Subject: Counter-top receipt printer for our shop tills

Hello,

We supply tills to small shops and cafés and need our own thermal receipt printer with an automatic cutter. We expect to take 50,000 a year and are aiming at about 60 euros each, ex works, without the mains adapter.

Counters are crowded. With the lid closed it may take up no more than 160 mm in width, 215 mm in depth and 160 mm in height, and weigh no more than 2 kg without paper. The cables leave at the rear. Their plug bodies are 30 mm long and must not stand out behind the printer. We need USB type B, the usual six-contact 24 V cash drawer jack and a three-pin power socket for our adapter, which gives 24 V at 2.5 A.

It must take standard 80 mm till rolls: paper 79.5 ± 0.5 mm wide, up to 80 mm across the roll. Our receipts are laid out 72 mm wide at 8 dots/mm. We want at least 150 mm/s, and printed lengths true within 2%, so that bar codes scan.

Cashiers change rolls with one hand while a customer waits. Opening should take one finger and no more than 15 N, the lid should rise by itself, and the roll should drop in without threading. The cutter should leave the slip hanging by a tab no wider than 3 mm. Staff must be able to free a jammed cutter without tools.

It stands indoors at 5 to 40 °C, in paper dust, and gets rough treatment. It must stand 50 N of leaning on the closed lid, 100 N on whatever opens it, and 20 N pushing the open lid back at its free edge while somebody holds the printer.

Please send us a proposal.

Regards,
Purchasing, till systems

---

**Where an 80 mm roll and three plugs fit**

The roll, the plugs and the cutter compete for the same depth. From the back of the roll's trough to the front of the housing I need about 183 mm for roll, print line and cutter. Sockets behind the roll would add 30 mm of plug and up to 18 mm of socket, some 230 mm in all, and the limit is 215. Height is easier to find, so the plugs go under the roll. A recess between two legs puts the socket mouths 35 mm in from the back, and the main board that carries them lies flat. The roll stands above the board, and the housing comes to 145 x 195 x 144 mm.

The mass limit settles the skin. The top and four sides have about 126,000 mm² of surface. In 1 mm steel that is 1.0 kg; in 2.2 mm ABS it is 0.3 kg. The whole printer comes to 1.5 kg with ABS, so a steel skin would take it to 2.2 kg. I keep steel for what carries the mechanism: a 1.5 mm galvanised channel as chassis, and a 1.2 mm frame inside the lid. The lid's skin is screwed to that frame at six places, so leaning on it loads steel, not a plastic hinge.

**Paper that needs no threading**

A roll on a spindle has to be threaded on. An open trough of 42 mm radius takes it straight from above. The trough is 81 mm wide at the bottom and 82.2 mm at the top, which leaves the widest paper 0.5 mm a side at the tightest place. The rubber platen rides in the lid and the thermal head stays in the chassis, so closing the lid on a hand's width of drawn-out paper loads the printer.

The head is a bought 576-dot unit. It stands upright and swings on a 4 mm rod. Two coil springs press it on the platen. They are 23.5 mm long free and 15 mm fitted, at about 1.22 N/mm, so each gives 10.4 N. With levers of 14.7 mm to the springs and 16.7 mm to the print line, the head presses with 20.8 x 14.7 / 16.7 = 18 N.

Those springs could push against the chassis, with a separate sprung latch for the lid. The price speaks against that. I put them between the head's support and a lock arm on the same rod, whose two hooks close over the platen's bearings. One pair of springs then presses the head and holds the lid shut.

**One finger to open**

The release knob is a bell crank. Pressed down 22.5 degrees, its nose pushes the lock arm back by 10 degrees. By then each spring is 2.6 mm shorter and the pair gives 27 N. That is 27 x 14.7 / 23.9 = 16.6 N at the nose, and 16.6 x 10.1 / 21.4 = 7.8 N under a finger at the middle of the knob, before friction. I expect about 10 N.

A finger may also land on the paddle's rear edge, where the lever is shortest. So the paddle starts 13.5 mm in front of the knob's pivot, and the cover's opening for it 12 mm. Pressed down, that edge has a lever of 15.5 mm and takes 16.6 x 10.1 / 15.5 = 10.8 N, or about 13.5 N with friction. If it started 5 mm further back, the lever would be 11 mm and the force 15.2 N before friction, which is over the limit.

The open hooks alone don't free the lid, because the head still grips the platen. A leaf spring under the lid's skin bears on the chassis sides and gives the first lift, an estimated 12.5 N against 9 N of friction. A torsion spring round the hinge rod raises the lid to 85 degrees, where its arms meet a second rod.

**An eighth of a millimetre a step**

At 8 dots/mm the paper must move 0.125 mm a line. A 7.5 degree stepper straight on a 14 mm platen would move it 0.92 mm, so I need 7.33 to 1. In a single pair, an 18-tooth pinion would need a 132-tooth wheel, 66 mm across at module 0.5. Two stages do it with small wheels: 21 to 63 and 18 to 44 teeth. An idler between the last two runs on the head's pivot rod, so it needs no axle of its own. The platen's gear drops on to the idler as the lid closes, and both have pointed teeth to find their mesh.

At 150 mm/s the motor makes 1,200 steps/s. Paper drag on the head, at a friction of 0.3, is 18 x 0.3 x 7 = 38 mN·m at the platen, or 5 at the motor, against its 25 mN·m pull-out.

**Cutting all but the tab**

A cutter motor in the lid would need leads across the hinge. So the driven blade stays in the chassis and the fixed blade rides in the lid, just behind the paper. A straight edge would shear 80 mm of paper at once. Mine is a shallow V that starts at both margins and works inward, and a 2 mm notch in its middle leaves the tab.

A small DC motor drives a worm and a 25-tooth wheel, whose pin moves the blade 10 mm out and back. The opening lid separates the blades, so they must find each other at every cut. Two horns on the moving blade climb ramps on the fixed one, and a leaf spring holds the blade down. For a jam, the cutter's cover pulls off by hand and a thumb wheel on the worm's shaft turns the blade home. That takes 12.5 turns at most, and a hole in the blade then shows in a window. A toothed tear bar stands at the exit as well.

**Making 50,000**

The price points to tools that finish a piece in one go.

- Housing parts, trough and knob are injection moulded with 0.6 degrees of draft or more on most walls. The shell needs slides for its side windows.
- Feed gears are acetal and nylon in turn, and the platen runs in plain acetal bushes.
- Chassis, lid frame, lock arm and plates come from progressive dies, with collars drawn up where a screw needs thread.
- Blades are blanked from 420 stainless, hardened and ground.
- The platen is silicone moulded on its turned shaft and pushed out endwise, so no parting line crosses the print.
- Motors, head, sockets, switches, clips and screws are bought.

**Building it up**

Studs, standoffs and grommets go into the chassis first, then the trough. The lid is built complete with platen and fixed blade, and lowered in over the lock arm. Hinge and stop rods follow, then head, pivot rod, springs and gears. The cutter goes on as a finished unit, then the knob and the port plate. The shell takes the whole from below. The main board enters through a hatch in the shell's floor, so it can be changed alone. Covers and side trims close the housing.

**Against the brief**

- Size: met, 145 x 195 x 144 mm with the lid closed, against 160 x 215 x 160.
- Mass: met, 1.5 kg without paper, against 2 kg.
- Plugs: met, 35 mm of depth for 30 mm bodies.
- Sockets: met, all three are fitted.
- Paper: met, with 0.5 mm a side for the widest paper and 2.7 mm between a full roll and the lid frame, or about 1 mm when the paper pulls the roll against the ramp.
- Print format: met, 576 dots at 8 dots/mm.
- Speed: to be tested; the torque sum leaves room. Very dark lines, printed in parts to save current, may fall below 150 mm/s. How dark a line can be at full speed has to be worked out from the head's current.
- Length within 2%: 0.125 mm a step by the gears, but to be tested. It rests on the moulded rubber coming out at 14.0 mm, and 2% is 0.28 mm of diameter.
- Opening force: to be tested, with 7.8 N at the knob's middle and 10.8 N at its rear edge, plus friction, against 15. A broad finger's room in the 16 mm opening is still to be tested too.
- Lid rising by itself: to be tested.
- Drop-in loading: met, with an open trough at least 81 mm wide for 80 mm of paper, and nothing to thread.
- Roll change with one hand: to be tested; the push that latches the lid isn't worked out yet.
- Tab: met, 2 mm against 3.
- Jam without tools: met by the layout; the pull on the cover is to be tested.
- 50 N on the lid: to be tested.
- 100 N on the knob: to be tested. The knob lands on a chassis tab, which sees about 95 MPa if it lands evenly.
- 20 N on the open lid: to be tested; the stop rod bends at about 80 MPa.
- 24 V at 2.5 A: to be tested. I estimate a mean of 1.8 A, but very dark lines must be printed in several parts to stay under 2.5.
- 5 to 40 °C and dust: to be tested. There are close seams but no seals.
- 60 euros: not costed. It needs prices for tools, bought parts and assembly. The shared springs, the idler on the pivot rod and the moulded gears and bushes serve it.

Some weak spots stay open. The knob pushes the lock arm at its left end, and the crossbar twists. I made it 16.5 mm deep for that, yet the right hook clears its bearing by only an estimated 0.4 mm. The twist has to be worked out, and the crossbar stiffened if that gap can close. The latched lid can ride up in its play, which leaves about 0.26 mm for the cutter's horns to find their ramps; the tolerances must be summed before release and first articles must be measured there. A lid let go just short of latching can stay there by friction. The lid switch reports most of that range, and a firm push shuts it. In the rest the printer takes the lid for shut, so the switch's tappet screw or its place must change to cover it. The lifting leaf spring is highly strained at its root and needs a fatigue sum and a life test.

design.py (build123d, millimetres) builds the pieces and their assembly, and ends with product, the parts list, where each made piece names the folder of its shop programs. Its other words: bodies: what moves as one, the first standing still; joins: how the copies of a body hold; joints: a tree, each at 0 in the pose drawn; stops: copies that meet at the end of a range; loops: pins that close a linkage; couples: gears, screws, belts and cables; followers: pushed along until they touch; springs: their two ends; cables: drawn only; order: each copy with the way it comes from, and how far; show: about six seconds of the product at work; along: threaded on before the wire is fixed; prop: only held or worked on; bends: pressed aside as the other moves; yearly: how many are made in a year; spec: the ratings, loads, sizes and flows of such a product; turn: leaves its place by turning. Part 1 of 3:

FILE: design.py
"""Desktop 80 mm thermal receipt printer with a guillotine cutter. The rear face is at y = 0; pairs in side view are (y, z)."""
from functools import cache
from math import acos, asin, atan2, cos, degrees, hypot, pi, radians, sin, sqrt, tan

from build123d import *


def polar(centre, r, angle):
    return centre[0] + r * cos(radians(angle)), centre[1] + r * sin(radians(angle))


# Housing
WIDTH, LENGTH, HEIGHT = 145, 195, 144
WALL, SEAM_GAP, LID_GAP = 2.2, 0.3, 0.6
DRAFT, SHELL_DRAFT = 0.6, 0.8
TOE_Z, TOE_L, FLOOR_Z, SEAM_Z, RIM_Z = 0.8, 10, 4, 110.5, 134.5
BASE_W, LID_W, LID_LEAN = 135, 143, 7
SWELL, SWELL_Z = 1.1, (88, 104)  # the shell swells out under the seam
REAR_R = HEIGHT - SEAM_Z
FRONT_R, FRONT_LEAN = 27, 4  # the front of the housing
CROWN_RUN = LENGTH - REAR_R - FRONT_R
CROWN_R = (CROWN_RUN**2 + REAR_R**2 - FRONT_R**2) / (2 * (REAR_R - FRONT_R))
LID_END, EXIT_Y, EXIT_W, CHUTE_Z = 126, 118, 90, 129.4  # paper exit, whose rear wall reaches down to just over the blades
TRIM_LOW, TRIM_PEGS, PEG_D = 66, [(34, 106), (150, 106)], 3
RECESS_W, RECESS_Z, CEILING_SLOPE, PORT_Y = 118.5, 49.2, 18, 37  # the legs' inner faces open downward for draft
BAR_Z, LIP_Z, LIP_RIB_PITCH, LIP_RIB_X, END_RIB_X = 9.4, 36.7, 19.5, -4.7, 57
CEILING_SCREWS, VENT_D, COUNTERBORE = [(-32, 22), (32, 22)], 3, 7.4
TOWER_SCREWS = [(-32, 170), (32, 170)]
FOOT_D, FOOT_H, FEET = 10, 5, [(x, y) for y in (54, 174) for x in (-54.5, 54.5)]
HATCH_Y, HATCH, BOTTOM_PLATE, BOTTOM_T = 108, (118, 94), [(122, 96), (80, 114)], 0.8  # the main board's way in and out, and its plate with two tongues
BOTTOM_SCREWS, BOTTOM_BOSS = [(x, HATCH_Y + y) for y in (-52.5, 52.5) for x in (-35, 35)], 10
ROCKER_AT, ROCKER_CUT = (51, 24), (19.4, 13.1)  # power switch (x, z)
ARM_X, ARM_W, BARB, BARB_RAMP = 67.7, 8, 1.15, 0.6  # snap arms of the two covers
BAND_CATCH, COVER_CATCHES = (20, 118), [(137, 121), (181, 116)]
BOSS_D, PILOT, CLEAR = 6, 2.4, 3.4  # for 2.9 tapping screws
SMALL_BOSS, SMALL_PILOT = 5.4, 1.8  # for 2.2 tapping screws
THREAD, THREAD_PITCH, THREAD_CLEAR = 2.5, 0.45, 3  # the screws that go into the chassis

# Chassis, cradle and lid frame
CHASSIS_T, STEEL, CHASSIS_X, BASE_Z, BASE_Y, SIDE_Z = 1.5, 1.2, 47.3, 50.2, (14, 182), 121
OUTSIDE_X = CHASSIS_X + CHASSIS_T
TAB_Y, TAB_X, COLLAR_H, SWITCH_COLLAR = (158, 180), 61.5, 1.1, 0.6
GROMMET_D, BASE_GROMMETS, SIDE_GROMMET = 20, [(-15, 140), (15, 140)], (167, 106)
ROLL_D, PAPER_W, PAPER_T, BAY_W = 80, 79.5, 0.08, 81
CRADLE_AT, CRADLE_R, CRADLE_WALL, CRADLE_TOP, RAMP, GUIDE_TOP = (56, 96), 42, 1.6, 110, 53, 107  # the ramp follows the taut paper
RAMP_FOOT = polar(CRADLE_AT, CRADLE_R, 270 + RAMP)
CRADLE_SCREWS = [(x, y) for y in (28, 84) for x in (-20, 20)]
SENSOR, SENSOR_BOARD, SENSOR_AT = (3.4, 2.7, 1.5), (12, 7, 1), polar(RAMP_FOOT, 40, RAMP)
ROD_D, ROD_HOLE, EYE_R, GROOVE_D, GROOVE_W, CLIP_T = 4, 4.15, 4.2, 3.2, 0.7, 0.6  # grooves for DIN 6799 3.2
HINGE, LID_OPEN, STOP_R, STOP_ANGLE = (9, 120), 85, 11, 57
HINGE_COLLAR, CHEEK_COLLAR = 1.3, 1  # they leave the lid 0.3 of play to each side
STOP = polar(HINGE, STOP_R, STOP_ANGLE)
NECK_ANGLE = STOP_ANGLE - LID_OPEN - degrees(asin((EYE_R + ROD_D / 2) / STOP_R))
NECK_R = 16.2
CHEEK_X, WEB_Z, WEB_Y = 43.5, 125.4, (85, 118)
WEB_TOP, WEB_SCREWS, BLADE_SCREWS = WEB_Z + STEEL, [(-39, 91), (39, 91)], [(-34, 103), (34, 103)]
WING_X, WING_Y, WING_SCREWS = 54.5, (29, 47), [(-50, 38), (50, 38)]  # through two wings near the hinge the lid ties both cheeks together
LID_SCREWS = WEB_SCREWS + BLADE_SCREWS + WING_SCREWS
LIFT_WIRE, LIFT_R, LIFT_PITCH, LIFT_TURNS, LIFT_LEG, LIFT_TIP, LIFT_X, LIFT_TAIL, LIFT_PRELOAD = 1.2, 3.2, 1.3, 11, 9.5, 5, 41, 15, 112
LIFT_HEADING = NECK_ANGLE - degrees(atan2(LIFT_R, LIFT_LEG))
LIFT_SWEEP = 360 * LIFT_TURNS + 90 - LIFT_HEADING
LIFT_START = LIFT_X - LIFT_PITCH * LIFT_SWEEP / 360
LIFT_HOOK = polar(HINGE, hypot(LIFT_R, LIFT_LEG), NECK_ANGLE)
KICK_T, KICK_X, KICK_Y, KICK_BEND, KICK_TIP = 0.7, (45.3, 53.3), (86, 96), 84, 58
KICK_PRELOAD = 3.7  # mm at each tip, half of it taken by the twist of the cross strip: 12.5 N at the platen, against 9 N of friction at the head
SHELF_T, SHELF_Z, SHELF_STEP, SHELF_FRONT, SHELF_W, RIB_Y = 2, (111.5, 119.5), 27.5, 128, 18.7, 90  # the two decks, by the middle of their walls
DECK_SCREWS, FLANGE_Z = [(36, 112), (80, 112), (149, 114.5)], 108

# Long-stroke detector switches, whose lever switches at 14.5 degrees and then has 2 mm of overtravel
SWITCH_T, SWITCH_PITCH, FLAP_HINGE, FLAP_L, FLAP_T, FLAP_W = 4.2, 6.5, (-5.4, 5.3), 10.8, 0.3, 2.8
FLAP_REST, FLAP_STOP, LID_PRESSED, HOME_PRESSED = 20, 2, 13, 8
LID_SWITCH, TAPPET_L, TAPPET_ROOM = (94.7, 109), 16, 6
FLAP_TIP = polar(polar(FLAP_HINGE, FLAP_L, LID_PRESSED), FLAP_T / 2, LID_PRESSED + 90)
TAPPET = (-OUTSIDE_X - 3.2, LID_SWITCH[0] + FLAP_TIP[0] - 0.4, LID_SWITCH[1] + FLAP_TIP[1] + 1.8)  # a screw in the lid, turned to set the switch

# Print mechanism, in which 48 steps x 63/21 x 44/18 give 0.125 mm of paper a step
PLATEN, PLATEN_D, PLATEN_L, CORE_D, SHOULDER_X, FLAT = (114, 116), 14, 80, 6, 41.8, 1.5
BEARING_D, BEARING_NECK = 8, 6.5
MODULE, BACKLASH, MOTOR_TEETH, WHEEL, PINION, IDLER, PLATEN_TEETH, FACE = 0.5, 0.06, 21, 63, 18, 43, 44, 4
GEAR_X = OUTSIDE_X + 1.5
CLIP_X = GEAR_X + FACE + 0.2
WHEEL_X = CLIP_X + 3
TRAIN = (-50, -40, -50)  # directions from platen to idler, to step gear, to motor
PIVOT = polar(PLATEN, MODULE * (PLATEN_TEETH + IDLER) / 2, TRAIN[0])
STUD = polar(PIVOT, MODULE * (IDLER + PINION) / 2, TRAIN[1])
STEPPER = polar(STUD, MODULE * (WHEEL + MOTOR_TEETH) / 2, TRAIN[2])
STEPPER_D, STEPPER_EARS, STEPPER_TURN, STEPPER_L, MOTOR_SHAFT, KNURL = 35, 21, 40, 16, 2, 0.08
STEPPER_SCREWS = [polar(STEPPER, r, STEPPER_TURN) for r in (STEPPER_EARS, -STEPPER_EARS)]
STUD_TAIL, COLLAR_D, STUD_COLLAR, STUD_GROOVE, RIVET_HEAD = 3, 6, 1, WHEEL_X + 3.2 - OUTSIDE_X, (4.5, 0.8)
HEAD_Y, HEAD_T, HEAD_Z, HEAD_THREAD = PLATEN[0] + PLATEN_D / 2, 3.5, (101.5, 120), 3
HEAD_SCREWS, DRIVER_HOLE = [(-32, 114), (32, 114)], 5.5  # (x, z); with the cutter off, a driver reaches them over the shell and through the lock arm
SUPPORT_T, SUPPORT_X, SUPPORT_LOW, HEAD_SWING = 1.5, 44, 105, 5
SPRING_Y, SPRING_L, SPRING_FREE, SPRING_D, SPRING_WIRE = HEAD_Y + HEAD_T + SUPPORT_T, 15, 23.5, 6.5, 0.7
SPRINGS, SEAT_D, SEAT_H = [(-20, 114), (20, 114)], 4.6, 0.7  # (x, z)
LOCK_X, LOCK_Y, LOCK_Z, HOOK_WEDGE, HOOK_L = 45.8, SPRING_Y + SPRING_L, (102, 118.5), 7, 1  # the crossbar is deep, since it carries the knob's turn across to the far hook

# Release: about 10 N straight down on the knob, over the feet, swing the hooks 10 degrees back
KNOB, KNOB_X, KNOB_W, KNOB_R, KNOB_WALL, PRESS = (137.5, 133.3), -OUTSIDE_X - STUD_COLLAR - 0.2, 15, 27.5, 2, 22.5
PADDLE, PADDLE_FALL, NOSE_R, NOSE_ANGLE, NOSE_D = (151, 141.2), 5, 10.4, -82, 4  # further back, the paddle's rear edge would take over 15 N
NOSE, NOSE_PRESSED = [polar(KNOB, NOSE_R, NOSE_ANGLE - turn) for turn in (0, PRESS)]
TANG_Y, TANG_Z = (131.5, NOSE[0] - NOSE_D / 2), 126.5
NOSE_REACH = (NOSE_PRESSED[0] - PIVOT[0], NOSE_PRESSED[1] - PIVOT[1])
RELEASE = degrees(asin((NOSE[0] - PIVOT[0]) / hypot(*NOSE_REACH)) - atan2(*NOSE_REACH))

# Cutter and panel. The fixed blade stands RISE above the deck. The moving blade's horns climb its ears, whose crests lie 1 mm ahead of its edge,
# so the V edge arrives above that edge and is sprung down on it
BLADE_T, BLADE_W, RISE = 1, 89, 0.6
BLADE_Z = WEB_TOP + BLADE_T - RISE
FIXED_Y, EAR_X, EAR_Y, HORN_Y, VEE, VEE_X, TAB_W = (97.5, 120.5), 41.5, 122.9, 123.6, (126, 129), 41, 2
SHEAR_BEVEL, ANVIL_BEVEL, HORN_BEVEL, HORN_LEAD, RAMP_LEAD = 30, 45, 20, 0.8, 0.5
DECK_Z, DECK_Y, PLATE_Z, PLATE_T = BLADE_Z - 2.5, (HORN_Y, 185), 129.2, 0.8
LEAF_T, LEAF_TIP, LEAF_PRELOAD = 0.4, 4, 1.3  # the preload is mm at each finger's tip: 14 N on the blade
MOTOR_X, MOTOR_D, MOTOR_FLATS, MOTOR_L, MOTOR_FLAT = -9.7, 20.4, 15.4, 32, 0.5
CRANK, CRANK_R, CRANK_PIN, CRANK_TEETH, CRANK_FACE, CAM_R, CAM_FLAT = (0, 156.5), 5, 3, 25, 4, 8.5, 6
WORM_MODULE, WORM_PITCH_D, WORM_L, WORM_PLAY, WORM_SEAT, WORM_GRIP = 0.8, 7, 12, 0.1, 4, 0.012  # a cut takes 7 mN m at the worm; in a jam the board allows 17, or 16 MPa in a tooth
WORM = (CRANK[1] + (WORM_MODULE * CRANK_TEETH + WORM_PITCH_D) / 2, PLATE_Z - MOTOR_D / 2)
CRANK_Z, WELL_Z, CASE_WALL = WORM[1] - CRANK_FACE / 2, WORM[1] - MOTOR_D / 2, 2
PIN_L, PIN_Z, PIN_GRIP = 10, WORM[1], 0.05  # the crank pin
WELL_X, WELL_Y, MOTOR_BAY, LEAD_HOLE = (-30, 13), (145.2, 177.9), (-45, 156.5), (-25, 152)
AXLE_D, AXLE_L, AXLE_Z = 3, 16, WELL_Z - 0.4
JAM_X, JAM_D, JAM_W = 19, 24, 5
JAM_BAY, JAM_BAY_Y = (JAM_X - 5, JAM_X + JAM_W + 5), WORM[0] - JAM_D / 2 - 0.5  # deck and plate are open to the front round the jam wheel
HOME_MARK = (16, 146)  # a hole in the blade shows in a window of the plate when the blade is home
GUIDES, GUIDE_D, GUIDE_PLAY, FLANK_X, FLANK_Y = [(-26, 134), (26, 134)], 6, 0.3, 32, 161.5
CASE_SCREWS = [(-56, 173), (56, 173)]
CAM_AT = polar(polar(FLAP_HINGE, FLAP_L - 0.8, HOME_PRESSED), CAM_R + FLAP_T / 2, HOME_PRESSED + 90)  # the cam's centre, seen from the home switch
HOME = (CRANK[0] - CAM_AT[1], CRANK[1] - CAM_AT[0], BLADE_Z - 0.6 - SWITCH_T)
TEAR_Y, TEAR_Z, TEAR_T, TEAR_H, TEAR_LEAN, TEAR_SCREWS = (125.6, 136.5), 133.3, 0.5, 8.6, 16, [(-36, 133), (36, 133)]
PCB, PANEL_X, PANEL_Y, PANEL_SCREWS = 1.6, (37, 63), (138, 166), [(58.5, 142.5), (41.5, 161.5)]
KEY, KEY_D, KEY_LEGS = (52, 152), 8, [(x, y) for y in (2.25, -2.25) for x in (-3.25, 3.25)]
LAMPS, LAMP_LEGS, LAMP_RISE, PANEL_PLUG = [(41.5, 141.5 + 6 * k) for k in range(3)], [(-1.27, 0), (1.27, 0)], 7.5, (59.5, 160)

# Main board: it hangs parts down, so in its own frame x runs the other way; pins are (x, y) behind each socket's mouth
SOCKET_Z, BOARD_X, BOARD_Y, PORT_T = 32.1, (-58, 46), (1.5, 88), 1
USB_X, JACK_X, POWER_X = 10.5, 30.5, 50
USB, USB_TONGUE, JACK, POWER_D, POWER_H = (12, 10.9), (5.6, 3.18), (12, 14.6), 12.4, 7
USB_PINS = [(1.25, 15, 0.95), (-1.25, 15, 0.95), (-1.25, 13, 0.95), (1.25, 13, 0.95), (-6, 10.3, 2.3), (6, 10.3, 2.3)]
JACK_PINS = [(1.02 * (2.5 - k), 14 + 2.5 * (k % 2), 0.8) for k in range(6)]  # 6P6C: contact 1 is on the left, seen into the mouth with the latch down
JACK_PEGS = [(x, 7.65, 3.25) for x in (-5.08, 5.08)]
POWER_PINS = [(3.5, 13, 1.5), (-3.5, 13, 1.5), (0, 10, 1.5), (-5.5, 6, 1.6), (5.5, 6, 1.6)]
SOCKETS = [(USB_X, USB_PINS), (JACK_X, JACK_PINS + JACK_PEGS), (POWER_X, POWER_PINS)]
STANDOFFS, STANDOFF_D, STANDOFF_L = [(x, y) for y in (64, 110) for x in (-38, 38)], 4.2, 18
PORT_SCREWS = [(-30, 42), (30, 42)]
HEADER_Y = 83.5
HEADERS = {"switch": -52.5, "panel": -40.5, "stepper": -27, "sensor": -16.5, "head": 3, "cutter": 25, "lid": 36.5}  # x of each; no two take the same plug


# Shapes that several pieces share

def slope(angle):
    return tan(radians(angle))


def side_x(z):
    return BASE_W / 2 + z * slope(SHELL_DRAFT) + SWELL * (z >= SWELL_Z[1])


def rear_y(z):
    return (SEAM_Z - z) * slope(SHELL_DRAFT) + SWELL * (z <= SWELL_Z[0])


def front_y(z):
    return LENGTH - (SEAM_Z - z) * slope(FRONT_LEAN)


def on_x(x, at=(0, 0), turn=0, way=1):
    """A place on an axis across the printer; the piece's z points along +x, or with way -1 along -x."""
    return Pos(x, *at) * Plane.YZ.location * Rot(0, 0, turn) * Rot(90 - 90 * way, 0, 0)


def block(x, y, z, draft=0):
    """A block between two x, two y and two z; with draft it narrows from the first z to the second."""
    with BuildPart() as body:
        with BuildSketch(Plane.XY.offset(z[0])), Locations((sum(x) / 2, sum(y) / 2)):
            Rectangle(abs(x[1] - x[0]), abs(y[1] - y[0]))
        extrude(amount=z[1] - z[0], taper=draft)
    return body.part


def posts(spots, d, z, draft=DRAFT):
    """Round posts or pins, d across at the first z, narrowing to the second."""
    with BuildPart() as body:
        with BuildSketch(Plane.XY.offset(z[0])), Locations(*spots):
            Circle(d / 2)
        extrude(amount=z[1] - z[0], taper=draft)
    return body.part


def about(middle, size):
    return middle - size / 2, middle + size / 2


def bent(points, t, radius=None):
    """The section of bent sheet of thickness t, from the corners of its middle line."""
    with BuildSketch() as section:
        with BuildLine():
            FilletPolyline(*points, radius=(radius or t) + t / 2)
        trace(line_width=t)
    return section.sketch


ALL = (-250, 250)


def roof(inset):
    """The roof line from seam to seam: three tangent arcs."""
    fall = degrees(asin(CROWN_RUN / (CROWN_R - FRONT_R)))
    with BuildLine() as line:
        rear = JernArc((inset, SEAM_Z), (0, 1), REAR_R - inset, -90)
        crown = JernArc(rear @ 1, rear % 1, CROWN_R - inset, -fall)
        JernArc(crown @ 1, crown % 1, FRONT_R - inset, fall - 90)
    return line.line


@cache
def hood(inset=0):
    """All that lies under the roof line and above the seam."""
    with BuildPart() as body:
        with BuildSketch(Plane.YZ):
            with BuildLine():
                add(roof(inset))
                Line((inset, SEAM_Z), (LENGTH - inset, SEAM_Z))
            make_face()
        extrude(amount=WIDTH, both=True)
    return body.part


@cache
def flanks(inset=0):
    """All that lies between the shell's two sides."""
    low, high, foot, top = [(side_x(z) - inset, z) for z in (*SWELL_Z, -40, 180)]
    with BuildPart() as body:
        with BuildSketch(Plane.XZ):
            with BuildLine():
                Polyline(high, top, (0, top[1]), (0, foot[1]), foot, low)
                Spline(low, high, tangents=[(slope(SHELL_DRAFT), 1)] * 2)
            make_face()
            mirror(about=Plane.YZ)
        extrude(amount=ALL[1], both=True)
    return body.part


@cache
def crest(inset=0):
    """The form that lid and cutter cover share: the hood with leaning sides and soft edges."""
    with BuildPart() as body:
        with BuildSketch(Plane.XZ):
            Polygon(*[(s * (LID_W / 2 - inset - (z - RIM_Z) * slope(LID_LEAN)), z) for s, z in ((1, 100), (1, 150), (-1, 150), (-1, 100))], align=None)
        extrude(amount=ALL[1], both=True)
        add(hood(inset), mode=Mode.INTERSECT)
        if not inset:
            fillet([e for e in body.edges() if e.geom_type != GeomType.LINE], 1.2)
    return body.part


@cache
def tub(inset=0):
    """The shell's form up to the seam, or with an inset the room in it."""
    low, high, toe, top = [(rear_y(z) + inset, z) for z in (*SWELL_Z, TOE_Z + inset, SEAM_Z)]
    heel, floor = rear_y(TOE_Z) + TOE_L - inset, FLOOR_Z + inset
    with BuildPart() as body:
        with BuildSketch(Plane.YZ):
            with BuildLine():
                Polyline(low, toe, (heel, toe[1]), (heel + 0.3, floor), (front_y(floor) - inset, floor), (LENGTH - inset, SEAM_Z), top, high)
                Spline(low, high, tangents=[(-slope(SHELL_DRAFT), 1)] * 2)
            make_face()
        extrude(amount=WIDTH, both=True)
        add(flanks(inset), mode=Mode.INTERSECT)
    return body.part


@cache
def recess(grow=0):
    """The cable recess between the legs, under its sloping ceiling."""
    with BuildPart() as body:
        add(block(about(0, RECESS_W + 2 * grow), (-20, PORT_Y), (0, 70), DRAFT))
        split(bisect_by=Plane(Location((0, 0, RECESS_Z + grow), (-CEILING_SLOPE, 0, 0))), keep=Keep.BOTTOM)
    return body.part


@cache
def snap_arm(ramp):
    """An arm that hangs down to its barb, which points along +x from the origin; with a ramp on its back a hand can pull it out."""
    with BuildPart() as arm:
        with BuildSketch(Plane.XZ):
            Polygon((0, 22), (0, ramp), (BARB, 0), (BARB, -1), (0, -4), (-1.5, -4), (-1.9, 22), align=None)
        extrude(amount=ARM_W, both=True)
        add(block((-5, 5), about(0, ARM_W), (22, -4), DRAFT), mode=Mode.INTERSECT)
    return arm.part


BAND_ARMS = [Pos(s * ARM_X, *BAND_CATCH) * Rot(90, 0, 90 - 90 * s) for s in (1, -1)]
COVER_ARMS = [Pos(s * ARM_X, *at) * Rot(0, 0, 90 - 90 * s) for at in COVER_CATCHES for s in (1, -1)]
ROCKER = Pos(ROCKER_AT[0], front_y(ROCKER_AT[1]), ROCKER_AT[1]) * Rot(-90 - FRONT_LEAN, 0, 180)


def shell_windows():
    """The windows that the barbs catch in, the holes for the trims' pegs, and the cut-out for the power switch."""
    with BuildPart() as windows:
        for arms, ramp in ((BAND_ARMS, 0), (COVER_ARMS, BARB_RAMP)):
            with Locations(*arms):
                add(block((-1, 4), about(0, ARM_W + 0.4), (-4, 0.6 * ramp + 0.1)))
        with Locations(*[on_x(s * side_x(at[1]), at) for at in TRIM_PEGS for s in (1, -1)]):
            Cylinder(PEG_D / 2 + 0.05, 8)
        with Locations(ROCKER.position):
            Box(ROCKER_CUT[0], 8, ROCKER_CUT[1])
    return windows.part


def bottom_plan(grow=0):
    with BuildSketch() as plan:
        with Locations((0, HATCH_Y)):
            for width, length in BOTTOM_PLATE:
                Rectangle(width + 2 * grow, length + 2 * grow)
        fillet(plan.vertices(), 4)
    return plan.sketch

# Housing

def make_shell():
    with BuildPart() as shell:
        add(tub())
        fillet([e for e in shell.edges() if e.bounding_box().size.Z > 5], 1)
        add(hood(WALL) & flanks() & block(ALL, ALL, (0, RIM_Z)))
        add(tub(WALL) - recess(WALL), mode=Mode.SUBTRACT)
        add(flanks(WALL) & block(ALL, ALL, (SEAM_Z, HEIGHT)), mode=Mode.SUBTRACT)
        add(block(about(0, RECESS_W + 2 * WALL), (PORT_Y - 1, PORT_Y + WALL), (FLOOR_Z + 1, BAR_Z), DRAFT))  # bar under the port plate
        add(block(about(0, RECESS_W + 2 * WALL), (PORT_Y + PORT_T + 0.3, PORT_Y + WALL + 0.8), (FLOOR_Z + 1, BAR_Z + 2), DRAFT))  # ledge that backs the plate
        add(posts(CEILING_SCREWS, COUNTERBORE + 4, (LIP_Z, BASE_Z)))
        add(recess(), mode=Mode.SUBTRACT)
        add(block(ALL, (PORT_Y - 2, ALL[1]), (LIP_Z + 2, LIP_Z), DRAFT) & recess())  # lip over the port plate
        for x in (-END_RIB_X, *[LIP_RIB_X + k * LIP_RIB_PITCH for k in range(-2, 3)], END_RIB_X):
            add(block(about(x, 1.2), (PORT_Y - 3, PORT_Y - 1), (LIP_Z + 2.5, LIP_Z), DRAFT))
        add(posts(TOWER_SCREWS, COUNTERBORE + 5, (FLOOR_Z + 1, BASE_Z)))
        add(posts(CEILING_SCREWS, COUNTERBORE, (LIP_Z, BASE_Z - WALL)), mode=Mode.SUBTRACT)
        add(posts(TOWER_SCREWS, COUNTERBORE + 1, (FLOOR_Z, BASE_Z - WALL)), mode=Mode.SUBTRACT)
        add(posts(CEILING_SCREWS + TOWER_SCREWS, THREAD_CLEAR, (LIP_Z, BASE_Z), 0), mode=Mode.SUBTRACT)
        add(posts([(0, CEILING_SCREWS[0][1])], VENT_D, (LIP_Z, BASE_Z), 0), mode=Mode.SUBTRACT)
        add(posts(FEET, FOOT_D + 3, (FLOOR_Z + 1, FOOT_H + WALL)))
        add(posts(FEET, FOOT_D + 0.4, (FLOOR_Z, FOOT_H)), mode=Mode.SUBTRACT)
        add(posts(BOTTOM_SCREWS, BOSS_D, (FLOOR_Z + 1, FLOOR_Z + BOTTOM_BOSS)))
        add(posts(BOTTOM_SCREWS, PILOT, (FLOOR_Z, FLOOR_Z + BOTTOM_BOSS), 0), mode=Mode.SUBTRACT)
        with BuildSketch(Plane.XY.offset(FLOOR_Z)), Locations((0, HATCH_Y)):
            RectangleRounded(*HATCH, 4)
        extrude(amount=WALL, mode=Mode.SUBTRACT)
        with BuildSketch(Plane.XY.offset(FLOOR_Z)):
            add(bottom_plan(0.3))
        extrude(amount=BOTTOM_T, mode=Mode.SUBTRACT)
        add(shell_windows(), mode=Mode.SUBTRACT)
    return shell.part


def skin(y):
    """The curved skin between seam and rim; it lies on the side walls' edges, between the trims."""
    return (hood() - hood(WALL)) & flanks(0.5) & block(ALL, y, (SEAM_Z + SEAM_GAP, RIM_Z))


def make_hinge_cover():
    with BuildPart() as cover:
        add(skin((-1, REAR_R)))
        split(bisect_by=Plane(Location((0, 10, RIM_Z), (-2, 0, 0))), keep=Keep.BOTTOM)
        add([place * snap_arm(0) & hood(1) for place in BAND_ARMS])
    return cover.part


def lid_plan(inset):
    half, side = EXIT_W / 2 + inset, WIDTH / 2 + 5
    with BuildPart() as body:
        with BuildSketch(Plane.XY.offset(RIM_Z + LID_GAP)):
            Polygon((0, 0), (side, 0), (side, LID_END - inset), (half, LID_END - inset), (half, EXIT_Y - inset), (0, EXIT_Y - inset), align=None)
            mirror(about=Plane.YZ)
        extrude(amount=12, taper=1)
    return body.part


def make_lid():
    with BuildPart() as inside:  # bosses
        add(posts(WEB_SCREWS, BOSS_D + 0.2, (HEIGHT, WEB_TOP + KICK_T)))
        add(posts(BLADE_SCREWS, BOSS_D + 0.2, (HEIGHT, WEB_TOP + BLADE_T)))
        add(posts(WING_SCREWS, BOSS_D + 0.6, (HEIGHT, WEB_TOP)))
        add(posts(LID_SCREWS, PILOT + 0.1, (WEB_Z, HEIGHT), 0.5), mode=Mode.SUBTRACT)
        add(posts([TAPPET[:2]], SMALL_BOSS + 0.3, (HEIGHT, TAPPET[2] + TAPPET_L / 2)))
        add(posts([TAPPET[:2]], SMALL_PILOT + 0.1, (TAPPET[2], HEIGHT), 0.5), mode=Mode.SUBTRACT)
        add(hood(1), mode=Mode.INTERSECT)
    with BuildPart() as lid:
        add(crest() & lid_plan(0))
        add(crest(WALL) & lid_plan(WALL), mode=Mode.SUBTRACT)
        add(inside.part)
        add(block(about(0, EXIT_W), (EXIT_Y - WALL, EXIT_Y), (RIM_Z + LID_GAP, CHUTE_Z), DRAFT))
        chamfer(lid.edges().filter_by(Axis.X).group_by(Axis.Z)[0].sort_by(Axis.Y)[-1], 1)
    return lid.part


def make_cutter_cover():
    rear = LID_END + LID_GAP
    with BuildPart() as cover:
        add(crest() & block(ALL, (rear, ALL[1]), (RIM_Z, HEIGHT), 1))
        add(crest(WALL) & block(ALL, (rear + WALL, ALL[1]), (RIM_Z, HEIGHT), 1), mode=Mode.SUBTRACT)
        add(block(ALL, about(COVER_CATCHES[0][0], ARM_W + 4), (RIM_Z, HEIGHT)) & hood(WALL), mode=Mode.SUBTRACT)  # notches to lift it by
        add(skin((rear + 20, LENGTH + 1)))
        add([place * snap_arm(BARB_RAMP) & hood(1) for place in COVER_ARMS])
        add(posts(TEAR_SCREWS, SMALL_BOSS, (HEIGHT, TEAR_Z + TEAR_T)) & hood(1))
        add(posts(TEAR_SCREWS, SMALL_PILOT, (TEAR_Z, HEIGHT), 0) & hood(WALL - 0.4), mode=Mode.SUBTRACT)
        with BuildSketch(Plane.XY.offset(RIM_Z)):
            with Locations((KNOB_X - KNOB_W / 2, KNOB[0] + KNOB_R + 0.5)):
                RectangleRounded(KNOB_W + 1, KNOB[0] + KNOB_R + 2 - PADDLE[0], 0.6, align=(Align.CENTER, Align.MAX))
            with Locations(KEY):
                Circle(KEY_D / 2 + 0.6)
            with Locations(*LAMPS):
                Circle(2.1)
        extrude(amount=10, mode=Mode.SUBTRACT)
    return cover.part


@cache
def make_right_trim():
    with BuildPart() as trim:
        for x, inset in ((BASE_W / 2, 0.2), (WIDTH / 2 - 2, 0.9), (WIDTH / 2 + 0.5, 5)):
            with BuildSketch(Plane.YZ.offset(x)):
                with BuildLine():
                    add(roof(inset))
                    for reach, start in ((REAR_R, 180), (LENGTH - REAR_R, 270)):
                        EllipticalCenterArc((REAR_R, SEAM_Z), reach - inset, SEAM_Z - TRIM_LOW - inset, start, arc_size=90)
                make_face()
        loft()
        with BuildSketch(Plane.XZ):  # the cheek's crown
            with BuildLine():
                crown = ThreePointArc((WIDTH / 2 - 2.5, TRIM_LOW - 1), (WIDTH / 2, SEAM_Z), (WIDTH / 2 - 0.8, RIM_Z))
                Polyline(crown @ 1, (0, RIM_Z), (0, TRIM_LOW - 1), crown @ 0)
            make_face()
        extrude(amount=ALL[1], both=True, mode=Mode.INTERSECT)
        add(flanks(), mode=Mode.SUBTRACT)
        with Locations(*[on_x(side_x(at[1]) - 0.5, at) for at in TRIM_PEGS]):
            Cylinder(PEG_D / 2, 3)
    return trim.part


def make_left_trim():
    return make_right_trim().mirror(Plane.YZ)


def make_release_knob():
    """A bell crank on a stud: a finger presses the paddle down, and the nose pushes the lock arm's tang back. z = 0 is its face toward the chassis."""
    heel = polar(KNOB, KNOB_R, PRESS + degrees(asin((DECK_Z - KNOB[1]) / KNOB_R)))  # it lands on the chassis' tab
    hub, (rear, top) = STUD_COLLAR + 0.4 - STUD_GROOVE, PADDLE
    with BuildPart() as knob:
        with BuildSketch():
            for inset, mode in ((0, Mode.ADD), (KNOB_WALL, Mode.SUBTRACT)):
                with BuildSketch(mode=mode):
                    Polygon((rear + inset, heel[1]), (rear + KNOB_R, heel[1]), polar((rear + inset, top - inset), KNOB_R, -PADDLE_FALL), (rear + inset, top - inset), align=None)
                    with Locations(KNOB):
                        Circle(KNOB_R - inset, mode=Mode.INTERSECT)
            with Locations(*[polar(PADDLE, 3 + 2.5 * k, -PADDLE_FALL) for k in range(4)]):
                Circle(0.5, mode=Mode.SUBTRACT)  # grip
        extrude(amount=-KNOB_W, taper=DRAFT)
        with BuildSketch():  # web
            Polygon(polar(KNOB, ROD_D, 180), polar(NOSE, NOSE_D / 2, 180), polar(NOSE, NOSE_D / 2, -45), (rear + 3, heel[1] - 4), (heel[0] - 1, heel[1]), (heel[0] - 2, top - 2.5),
                    (rear + 1, top - 1), (rear + 1, heel[1] - 1), polar(KNOB, ROD_D, 60), align=None)
        extrude(amount=-KNOB_WALL)
        add(posts([KNOB], 2 * ROD_D + 0.2, (0, hub)))
        add(block((KNOB[0], rear + 1.5), about(heel[1] - 1, KNOB_WALL), (0, hub), DRAFT))  # rib, low enough to clear the cover when the knob rises with the lid open
        add(block((rear - 0.3, rear + 1.7), (heel[1] - 1.5, heel[1] + 1), (0, hub), DRAFT))  # ties the rib to the paddle
        add(posts([NOSE], NOSE_D + 0.08, (-KNOB_WALL, -KNOB_X - LOCK_X + 0.6), 0.5))
        add(posts([KNOB], ROD_D + 0.35, (0, hub), 0.5), mode=Mode.SUBTRACT)
    return knob.part


def make_feed_key():
    with BuildPart() as key:
        add(posts([(0, 0)], KEY_D, (-2.5, 4.5), 1))
        fillet(key.faces().sort_by(Axis.Z)[-1].edges(), 1)
        add(posts([(0, 0)], KEY_D + 3, (-2.5, -0.6), 1))  # the flange keeps it under the cover
        add(block(about(0, 2.37), about(0, 2.37), (-2.5, 0)), mode=Mode.SUBTRACT)
        add(posts([(0, 0)], 2, (0, 2.5), 1), mode=Mode.SUBTRACT)
    return key.part


def make_port_plate():
    width, top = RECESS_W + 3.5, BASE_Z - PORT_T / 2
    with BuildPart() as plate:
        with BuildSketch(Plane.YZ):
            add(bent([(PORT_Y + PORT_T / 2, BAR_Z), (PORT_Y + PORT_T / 2, top), (PORT_SCREWS[0][1] + 6, top)], PORT_T))
        extrude(amount=width / 2, both=True)
        with BuildSketch(Plane.XZ.offset(-PORT_Y)):
            for x, (w, h) in ((USB_X, USB), (JACK_X, JACK)):
                with Locations((x, SOCKET_Z - h / 2)):
                    RectangleRounded(w + 0.5, h + 0.4, 0.4)
            with Locations((POWER_X, SOCKET_Z - POWER_H)):
                Circle(POWER_D / 2 + 0.25)
        extrude(amount=-PORT_T, mode=Mode.SUBTRACT)
        add(posts(PORT_SCREWS, THREAD_CLEAR, (BASE_Z - PORT_T, BASE_Z), 0), mode=Mode.SUBTRACT)
    return plate.part


def make_bottom_plate():
    with BuildPart() as plate:
        with BuildSketch():
            add(bottom_plan())
            with Locations((0, HATCH_Y)), GridLocations(32, 8, 3, 10):
                SlotOverall(24, 2.5, mode=Mode.SUBTRACT)  # vents
            with Locations(*BOTTOM_SCREWS):
                Circle(CLEAR / 2, mode=Mode.SUBTRACT)
        extrude(amount=BOTTOM_T)
    return plate.part


# Chassis, cradle and lid frame

BASE_COLLARS = CEILING_SCREWS + TOWER_SCREWS + PORT_SCREWS
LID_SWITCH_SCREWS = [(y, LID_SWITCH[1]) for y in about(LID_SWITCH[0], SWITCH_PITCH)]
SIDE_COLLARS = [(s, at, THREAD, THREAD_PITCH, COLLAR_H) for s in (1, -1) for at in DECK_SCREWS] + [(-1, at, 2, 0.4, SWITCH_COLLAR) for at in LID_SWITCH_SCREWS]


def channel(x, t, base, top):
    """The section of a U between the inner faces at -x and x."""
    return bent([(-x - t / 2, top), (-x - t / 2, base), (x + t / 2, base), (x + t / 2, top)], t)


def collars(x, h, t, way):
    """Collars drawn round the hinge's hole in both sides, from the faces at -x and x: outward, or with way -1 inward."""
    ring = posts([(0, 0)], ROD_HOLE + t, (0, h), 0) - posts([(0, 0)], ROD_HOLE, (0, h), 0)
    return [on_x(s * x, HINGE, way=s * way) * ring for s in (1, -1)]


def make_chassis():
    mid, tab, seat, slot = CHASSIS_X + CHASSIS_T / 2, DECK_Z - CHASSIS_T / 2, BEARING_D / 2, BEARING_D / 2 + 0.15
    with BuildPart() as chassis:
        with BuildSketch(Plane.XZ):
            add(channel(CHASSIS_X, CHASSIS_T, BASE_Z + CHASSIS_T / 2, HEIGHT))
        extrude(amount=-LENGTH)
        with BuildSketch(Plane.YZ) as side:
            Polygon((BASE_Y[0], 0), (BASE_Y[1], 0), (BASE_Y[1], SIDE_Z), (STOP[0] + 10, SIDE_Z), polar(STOP, EYE_R, 20), polar(HINGE, EYE_R, 200), (BASE_Y[0], 100), align=None)
            with Locations(polar(HINGE, STOP_R / 2, STOP_ANGLE)):
                SlotCenterToCenter(STOP_R, 2 * EYE_R, STOP_ANGLE)
            with Locations(PLATEN):  # the slot's rear wall falls back, so that the head's thrust doesn't jam the rising bearing
                Polygon((-slot, -seat), (slot, -seat), (slot, 3), (slot + 1.5, 6), (-slot - 1.8, 6), (-slot, 0), align=None, mode=Mode.SUBTRACT)
            fillet([v for v in side.vertices() if abs(v.X - PLATEN[0]) < 5 and v.Y < PLATEN[1] - 1], 3)
            with Locations(HINGE, STOP, PIVOT):
                Circle(ROD_HOLE / 2, mode=Mode.SUBTRACT)
        extrude(amount=TAB_X, both=True, mode=Mode.INTERSECT)
        with BuildSketch(Plane.XZ.offset(-TAB_Y[0])):
            add(bent([(mid, SIDE_Z - 1), (mid, tab), (TAB_X, tab)], CHASSIS_T))
            mirror(about=Plane.YZ)
        extrude(amount=TAB_Y[0] - TAB_Y[1])
        with BuildSketch(Plane.YZ.offset(CHASSIS_X)):
            for spots, d in (([STUD], STUD_TAIL + 0.1), ([STEPPER], 10.1), (STEPPER_SCREWS, THREAD_CLEAR), ([SIDE_GROMMET], GROMMET_D)):
                with Locations(*spots):
                    Circle(d / 2)
        extrude(amount=CHASSIS_T, mode=Mode.SUBTRACT)
        with BuildSketch(Plane.YZ.offset(-OUTSIDE_X)):  # ear for the release knob's stud
            rear, front = about(KNOB[0], 19)
            Polygon((rear, SIDE_Z), (front, SIDE_Z), (front, BLADE_Z), polar(KNOB, EYE_R, 35), polar(KNOB, EYE_R, 145), (rear, BLADE_Z), align=None)
            with Locations(KNOB):
                Circle(EYE_R)
                Circle(STUD_TAIL / 2 + 0.05, mode=Mode.SUBTRACT)
        extrude(amount=CHASSIS_T)
        with BuildSketch(Plane.YZ.offset(-OUTSIDE_X)), Locations((KNOB[0], NOSE[1])):
            SlotCenterToCenter(5.6, NOSE_D + 1.4)
        extrude(amount=CHASSIS_T, mode=Mode.SUBTRACT)
        add(collars(CHASSIS_X, HINGE_COLLAR, CHASSIS_T, -1))
        for s, at, d, _, h in SIDE_COLLARS:
            with Locations(on_x(s * OUTSIDE_X, at, way=-s)):
                add(posts([(0, 0)], d + CHASSIS_T, (0, CHASSIS_T + h), 0))
                add(posts([(0, 0)], d, (0, 3), 0), mode=Mode.SUBTRACT)
        add(posts(BASE_COLLARS, THREAD + CHASSIS_T, (BASE_Z, BASE_Z + CHASSIS_T + COLLAR_H), 0))
        add(posts(CASE_SCREWS, THREAD + CHASSIS_T, (DECK_Z, DECK_Z - CHASSIS_T - COLLAR_H), 0))
        add(posts(CASE_SCREWS, THREAD, (DECK_Z, DECK_Z - 3), 0), mode=Mode.SUBTRACT)
        with BuildSketch(Plane.XY.offset(BASE_Z)):
            for spots, d in ((BASE_COLLARS, THREAD), (CRADLE_SCREWS, CLEAR), (STANDOFFS, STANDOFF_D), (BASE_GROMMETS, GROMMET_D)):
                with Locations(*spots):
                    Circle(d / 2)
        extrude(amount=3, mode=Mode.SUBTRACT)
    return chassis.part


def swung(y, z, angle):
    """Where an upright face at y passes the height z, once it has swung back about the pivot rod."""
    return PIVOT[0] + (y - PIVOT[0] - (z - PIVOT[1]) * sin(radians(angle))) / cos(radians(angle))


@cache
def trough(grow=0):
    """The paper bay: round the roll, then straight up the ramp to the platen."""
    with BuildPart() as body:
        with BuildSketch(Plane.YZ):
            with BuildLine():
                bed = CenterArc(CRADLE_AT, CRADLE_R + grow, 181, 89 + RAMP)
                rear, front = bed @ 0, bed @ 1
                Polyline(rear, (rear.X - (CRADLE_TOP - rear.Y) * slope(1), CRADLE_TOP), (front.X + (CRADLE_TOP - front.Y) / slope(RAMP), CRADLE_TOP), front)
            make_face()
        extrude(amount=BAY_W, both=True)
        add(block(about(0, BAY_W + 2 * grow + 1.2), ALL, (CRADLE_TOP, BASE_Z), DRAFT), mode=Mode.INTERSECT)
        fillet([e for e in body.edges() if e.bounding_box().size.Z > 1], 0.6 + grow)
    return body.part


def platen_room():
    return block(about(0, BAY_W + 1.2), (PLATEN[0], ALL[1]), (CRADLE_TOP, GUIDE_TOP), DRAFT)


def make_cradle():
    foot, wall = BASE_Z + CHASSIS_T, (BAY_W + 1.2 + CRADLE_WALL) / 2
    with BuildPart() as cradle:
        add(trough(CRADLE_WALL))
        add(block(about(0, BAY_W + 4), (HINGE[0] - 5.8, CRADLE_AT[0]), (CRADLE_TOP, CRADLE_TOP - 2.6), DRAFT))  # ledge for the lift spring
        for x in (-wall, wall):  # stops for the head support
            add(block(about(x, CRADLE_WALL), (PLATEN[0] - 2, swung(HEAD_Y + HEAD_T, CRADLE_TOP, HEAD_SWING)), (CRADLE_TOP, SUPPORT_LOW), DRAFT))
        add(posts(CRADLE_SCREWS, BOSS_D + 0.4, (foot + 20, foot)))
        add(posts(CRADLE_SCREWS, PILOT, (foot, foot + 10), 0.5), mode=Mode.SUBTRACT)
        add([trough(), platen_room()], mode=Mode.SUBTRACT)
        add(block(about(0, SENSOR[0] + 0.6), about(SENSOR_AT[0] + 0.7, 3.4), (CRADLE_TOP, CRADLE_AT[1]), DRAFT), mode=Mode.SUBTRACT)  # window of the paper sensor
        add(posts([(LIFT_START, HINGE[0] - LIFT_R + 0.4)], LIFT_WIRE + 0.8, (CRADLE_TOP, CRADLE_TOP - 3), 0), mode=Mode.SUBTRACT)
    return cradle.part

def deck(drop):
    """It closes the housing beside the paper bay: a shelf, a trough under the platen's end, and a wall up to the cutter cover. z = 0 lies on the chassis' side."""
    (low, high), rear, floor = SHELF_Z, PLATEN[0] - drop, PLATEN[1] - drop
    reach, top = CHEEK_X + STEEL + 0.4 - OUTSIDE_X, WEB_TOP - 0.8
    with BuildPart() as body:
        with BuildSketch():
            add(bent([(WALL + 0.8, low), (SHELF_STEP, low), (SHELF_STEP, high), (rear, high), (rear, floor), (SHELF_FRONT, floor), (SHELF_FRONT, RIM_Z - SEAM_GAP)], SHELF_T, 1))
        extrude(amount=SHELF_W, taper=DRAFT)
        add(block((SHELF_STEP, DECK_SCREWS[1][0] + 5), (FLANGE_Z, high - 0.5), (0, SHELF_T)))  # flanges
        add(block((SHELF_FRONT, DECK_SCREWS[2][0] + 4), about(DECK_SCREWS[2][1], 7), (0, SHELF_T)))
        add(posts(DECK_SCREWS, THREAD_CLEAR, (0, SHELF_T), 0), mode=Mode.SUBTRACT)
        with BuildSketch(Plane.YZ.offset(RIB_Y)):  # the rib centres the lid frame before the platen gear reaches the chassis
            Polygon((high, 0), (SIDE_Z + 0.1, 0), (SIDE_Z + 0.2, reach), (SIDE_Z + 1.5, reach), (top, -1), (top, 1), (high, 7), align=None)
        extrude(amount=SHELF_T / 2, both=True)
    return body.part


def idler_room(grow=0):
    return posts([PIVOT], MODULE * IDLER + 3.4 + 2 * grow, (0, CLIP_X + 1.6 - OUTSIDE_X))


def tappet_room():
    with BuildPart() as room:
        with BuildSketch(), Locations((TAPPET[1], SHELF_Z[1])):
            Rectangle(TAPPET_ROOM, 2 * SHELF_T)
        extrude(amount=TAPPET_ROOM / 2 - OUTSIDE_X - TAPPET[0], taper=DRAFT)
    return room.part


def make_right_deck():
    return deck(SHELF_FRONT - PLATEN[0]) - idler_room()


def make_left_deck():
    return (deck(7) - tappet_room()).mirror(Plane.XY)


def make_lid_frame():
    edge = WEB_Z - 2.9
    with BuildSketch() as hollow:  # the gooseneck passes round the stop rod and the hinge cover's edge
        with Locations(Location(HINGE, NECK_ANGLE)):
            Circle(NECK_R)
            with Locations((0, EYE_R)):
                Rectangle(40, 40, align=(Align.CENTER, Align.MIN), mode=Mode.INTERSECT)
    with BuildPart() as frame:
        with BuildSketch(Plane.XZ):
            add(channel(CHEEK_X, STEEL, WEB_TOP - STEEL / 2, 80))
        extrude(amount=-LENGTH)
        with BuildSketch(Plane.YZ):
            elbow = polar(polar(HINGE, NECK_R + 5, NECK_ANGLE), 9, NECK_ANGLE - 70)
            Polygon(HINGE, polar(HINGE, EYE_R, NECK_ANGLE - 100), elbow, (30, elbow[1]), (60, PLATEN[1] - 7), (PLATEN[0], PLATEN[1] - 7), (WEB_Y[1], edge - 1),
                    (WEB_Y[1], WEB_TOP), (WEB_Y[0], WEB_TOP), (WEB_Y[0], edge), (HINGE[0] + 8, edge), align=None)
            with Locations(polar(HINGE, NECK_R / 2, NECK_ANGLE)):
                SlotCenterToCenter(NECK_R, 2 * EYE_R, NECK_ANGLE)
            add(hollow.sketch, mode=Mode.SUBTRACT)
            with Locations(PLATEN):
                Circle(7)
                Circle(BEARING_NECK / 2 + 0.06, mode=Mode.SUBTRACT)
                Rectangle(ROD_D + 0.3, 8, align=(Align.CENTER, Align.MAX), mode=Mode.SUBTRACT)  # keyhole for the shaft
            with Locations(HINGE):
                Circle(ROD_HOLE / 2, mode=Mode.SUBTRACT)
            with Locations((HINGE[0], WEB_Z - STEEL - 0.1)):
                Rectangle(3 * EYE_R, 2, align=(Align.CENTER, Align.MIN), mode=Mode.SUBTRACT)
            with Locations(LIFT_HOOK):
                Circle(LIFT_WIRE / 2 + 0.2, mode=Mode.SUBTRACT)
        extrude(amount=TAB_X, both=True, mode=Mode.INTERSECT)
        with BuildSketch(Plane.XZ.offset(-WING_Y[0])):
            add(bent([(CHEEK_X + STEEL / 2, edge - 1), (CHEEK_X + STEEL / 2, WEB_TOP - STEEL / 2), (WING_X, WEB_TOP - STEEL / 2)], STEEL))
            mirror(about=Plane.YZ)
        extrude(amount=WING_Y[0] - WING_Y[1])
        add(collars(CHEEK_X + STEEL, CHEEK_COLLAR, STEEL, 1))
        add(posts(LID_SCREWS, CLEAR, (WEB_Z, WEB_TOP), 0), mode=Mode.SUBTRACT)
    return frame.part


def make_kick_spring():
    """Two leaves bear on the chassis' sides and lift the platen out of the head's grip; the lift spring does the rest."""
    level = WEB_TOP + KICK_T / 2
    with BuildPart() as leaf:
        add(block(about(0, 2 * KICK_X[1]), KICK_Y, (WEB_TOP, WEB_TOP + KICK_T)))
        add(posts(WEB_SCREWS, CLEAR, (WEB_TOP, WEB_TOP + KICK_T), 0), mode=Mode.SUBTRACT)
        with BuildSketch(Plane.YZ.offset(KICK_X[0]), Plane.YZ.offset(-KICK_X[1])):
            add(bent([(KICK_Y[1], level), (KICK_BEND, level), (KICK_TIP, SIDE_Z + KICK_T / 3), (KICK_TIP - 3, SIDE_Z + 1.3)], KICK_T, 4 * KICK_T))
        extrude(amount=KICK_X[1] - KICK_X[0])
        fillet([e for e in leaf.edges().filter_by(Axis.Z) if abs(e.center().Y - KICK_Y[0]) < 0.1 and abs(e.center().X) < KICK_X[0] + 0.1], 1.5)
    return leaf.part


def make_lift_spring():
    """Torsion spring: its tail stands in the cradle's ledge, its hook in the lid frame."""
    leave = polar(HINGE, LIFT_R, LIFT_HEADING + 90)
    with BuildPart() as spring:
        with BuildSketch(Plane.YZ.offset(LIFT_START - LIFT_WIRE / 2 - 0.02)), Locations(HINGE):
            Circle(LIFT_R + LIFT_WIRE / 2 + 0.02)
            Circle(LIFT_R - LIFT_WIRE / 2 - 0.02, mode=Mode.SUBTRACT)
        extrude(amount=LIFT_X - LIFT_START + LIFT_WIRE + 0.04)
        add(posts([(LIFT_START, HINGE[0] - LIFT_R)], LIFT_WIRE, (HINGE[1], HINGE[1] - LIFT_TAIL), 0))
        with BuildLine() as leg:
            FilletPolyline((LIFT_X, *leave), (LIFT_X, *LIFT_HOOK), (LIFT_X + LIFT_TIP, *LIFT_HOOK), radius=1.5 * LIFT_WIRE)
        with BuildSketch(Plane((LIFT_X, *leave), z_dir=(0, *polar((0, 0), 1, LIFT_HEADING)))):
            Circle(LIFT_WIRE / 2)
        sweep(path=leg.line)
    return spring.part


def pin(head, length, groove):
    """A headed pin of the rods' diameter, with a groove for an E-clip; z = 0 is under the head."""
    with BuildPart() as body:
        with BuildSketch(Plane.XZ):
            Polygon((0, 0), (ROD_D / 2, 0), (ROD_D / 2, length), (0, length), align=None)
            with Locations((GROOVE_D / 2, groove - 0.05)):
                Rectangle(1, GROOVE_W, align=Align.MIN, mode=Mode.SUBTRACT)
            Polygon(*head, align=None)
        revolve(axis=Axis.Z)
        chamfer(body.faces().sort_by(Axis.Z)[-1].edges(), 0.3)
    return body.part


ROD_HEAD = [(0, -1.5), (2.8, -1.5), (3.2, -1.1), (3.2, 0), (0, 0)]
HINGE_GROOVE, PIVOT_GROOVE, PIN_END = 2 * OUTSIDE_X + 0.6, OUTSIDE_X + CLIP_X + 0.4, 1.8


def make_hinge_rod():
    return pin(ROD_HEAD, HINGE_GROOVE + PIN_END, HINGE_GROOVE)


def make_pivot_rod():
    return pin(ROD_HEAD, PIVOT_GROOVE + PIN_END, PIVOT_GROOVE)


def make_gear_stud(staked=True):
    r, (d, h) = STUD_TAIL / 2, RIVET_HEAD
    tail = [(0, -CHASSIS_T - h), (d / 2, -CHASSIS_T - h), (d / 2, -CHASSIS_T), (r, -CHASSIS_T)] if staked else [(x, -CHASSIS_T - h * (d / STUD_TAIL) ** 2) for x in (0, r)]
    return pin([*tail, (r, 0), (COLLAR_D / 2, 0), (COLLAR_D / 2, STUD_COLLAR), (0, STUD_COLLAR)], STUD_GROOVE + PIN_END, STUD_GROOVE)


# Print mechanism

SHAFT_ENDS = (-GEAR_X - PIN_END, CLIP_X + PIN_END)
SHAFT_GROOVES = (-GEAR_X - CLIP_T / 2, CLIP_X + CLIP_T / 2)
JOURNAL = ROD_D - 0.03


def make_platen_shaft():
    with BuildPart() as shaft:
        add(posts([(0, 0)], JOURNAL, SHAFT_ENDS, 0))
        chamfer(shaft.edges().filter_by(GeomType.CIRCLE), 0.3)
        Cylinder(CORE_D / 2, 2 * SHOULDER_X)
        for z in SHAFT_GROOVES:
            add(posts([(0, 0)], CORE_D, about(z, GROOVE_W), 0) - Cylinder(GROOVE_D / 2, 200, mode=Mode.PRIVATE), mode=Mode.SUBTRACT)
        add(block((FLAT, 5), (-5, 5), (GEAR_X, 60)), mode=Mode.SUBTRACT)
    return shaft.part


def make_platen(stock=0):
    with BuildPart() as rubber:
        Cylinder(PLATEN_D / 2 + stock, PLATEN_L)
        fillet(rubber.edges().filter_by(GeomType.CIRCLE), 0.5)
        Cylinder(CORE_D / 2, PLATEN_L, mode=Mode.SUBTRACT)
    return rubber.part


def make_platen_bearing():
    """z = 0 is the shoulder that lies against the lid frame."""
    cheek = CHEEK_X + STEEL
    with BuildPart() as bush:
        add(posts([(0, 0)], BEARING_D, (0, GEAR_X - cheek - 0.2), 0))
        add(posts([(0, 0)], BEARING_NECK, (0, SHOULDER_X - cheek + 0.2), 0))
        Cylinder(ROD_HOLE / 2, 20, mode=Mode.SUBTRACT)
    return bush.part


@cache
def teeth(count, module=MODULE, pointed=False, slant=0):
    """An involute outline of 20 degrees, with a tooth on +x. Pointed teeth glance off each other as they drop into mesh; slant turns one flank of each."""
    pitch = module * count / 2
    involute = lambda r: tan(a := acos(min(pitch * cos(radians(20)) / r, 1))) - a
    half = lambda r: degrees((pi * module / 2 - BACKLASH) / (2 * pitch) + involute(pitch) - involute(r))
    radii, step = (pitch - 1.4 * module, pitch, pitch + (0.85 if pointed else 1) * module), 360 / count
    with BuildSketch() as outline:
        with BuildLine():
            for k in range(count):
                rise, fall = [[polar((0, 0), r, k * step + s * half(r) + turn) for r in radii] for s, turn in ((-1, slant), (1, 0))]
                tip = [rise[2], *[polar((0, 0), pitch + 1.2 * module, k * step)] * pointed, fall[2]]
                add([Edge.make_three_point_arc(*rise), *map(Edge.make_line, tip, tip[1:]), Edge.make_three_point_arc(*fall),
                     Edge.make_line(fall[0], polar((0, 0), radii[0], (k + 1) * step - half(radii[0]) + slant))])
        make_face()
    return outline.sketch


def gear(count, face, hub=8, pointed=False):
    """A spur wheel from z = 0, with a web of 2 between hub and rim."""
    with BuildPart() as wheel:
        with BuildSketch():
            add(teeth(count, pointed=pointed))
        extrude(amount=face)
        if count > MOTOR_TEETH:
            with BuildSketch(Plane.XY, Plane.XY.offset(face / 2 + 1)):
                Circle(MODULE * count / 2 - 2.4)
                Circle(hub / 2, mode=Mode.SUBTRACT)
            extrude(amount=face / 2 - 1, mode=Mode.SUBTRACT)
            fillet([e for e in wheel.edges() if e.is_closed and 0 < e.center().Z < face], 0.4)
    return wheel.part


def make_platen_gear():
    with BuildPart() as wheel:
        add(gear(PLATEN_TEETH, FACE, pointed=True))
        with BuildSketch():
            Circle(ROD_D / 2 + 0.02)
            with Locations((FLAT + 0.03, 0)):
                Rectangle(2, ROD_D, align=(Align.MIN, Align.CENTER), mode=Mode.SUBTRACT)
        extrude(amount=FACE, mode=Mode.SUBTRACT)
    return wheel.part


def make_idler_gear():
    with BuildPart() as wheel:
        add(gear(IDLER, FACE, pointed=True))
        add(posts([(0, 0)], 8, (0, OUTSIDE_X + 0.2 - GEAR_X), 0))
        Cylinder(ROD_D / 2 + 0.1, 20, mode=Mode.SUBTRACT)
    return wheel.part


def make_step_gear():
    end = OUTSIDE_X + STUD_COLLAR + 0.2 - WHEEL_X
    with BuildPart() as wheel:
        add(gear(WHEEL, 3, hub=11))
        with BuildSketch():
            add(teeth(PINION))
        extrude(amount=end)
        add(posts([(0, 0)], ROD_D + 0.32, (end, 3), 0.5), mode=Mode.SUBTRACT)
    return wheel.part


def make_motor_pinion():
    with BuildPart() as pinion:
        add(gear(MOTOR_TEETH, FACE))
        Cylinder(MOTOR_SHAFT / 2, 20, mode=Mode.SUBTRACT)
    return pinion.part


def spring_seats(plate, y, t, way):
    """The plate with two half-sheared pegs on its face at y, pointing that way."""
    with BuildPart() as seated:
        add(plate)
        for at, mode in ((y, Mode.ADD), (y - way * t, Mode.SUBTRACT)):
            with BuildSketch(Plane.XZ.offset(-at)), Locations(*SPRINGS):
                Circle(SEAT_D / 2)
            extrude(amount=-way * SEAT_H, mode=mode)
    return seated.part
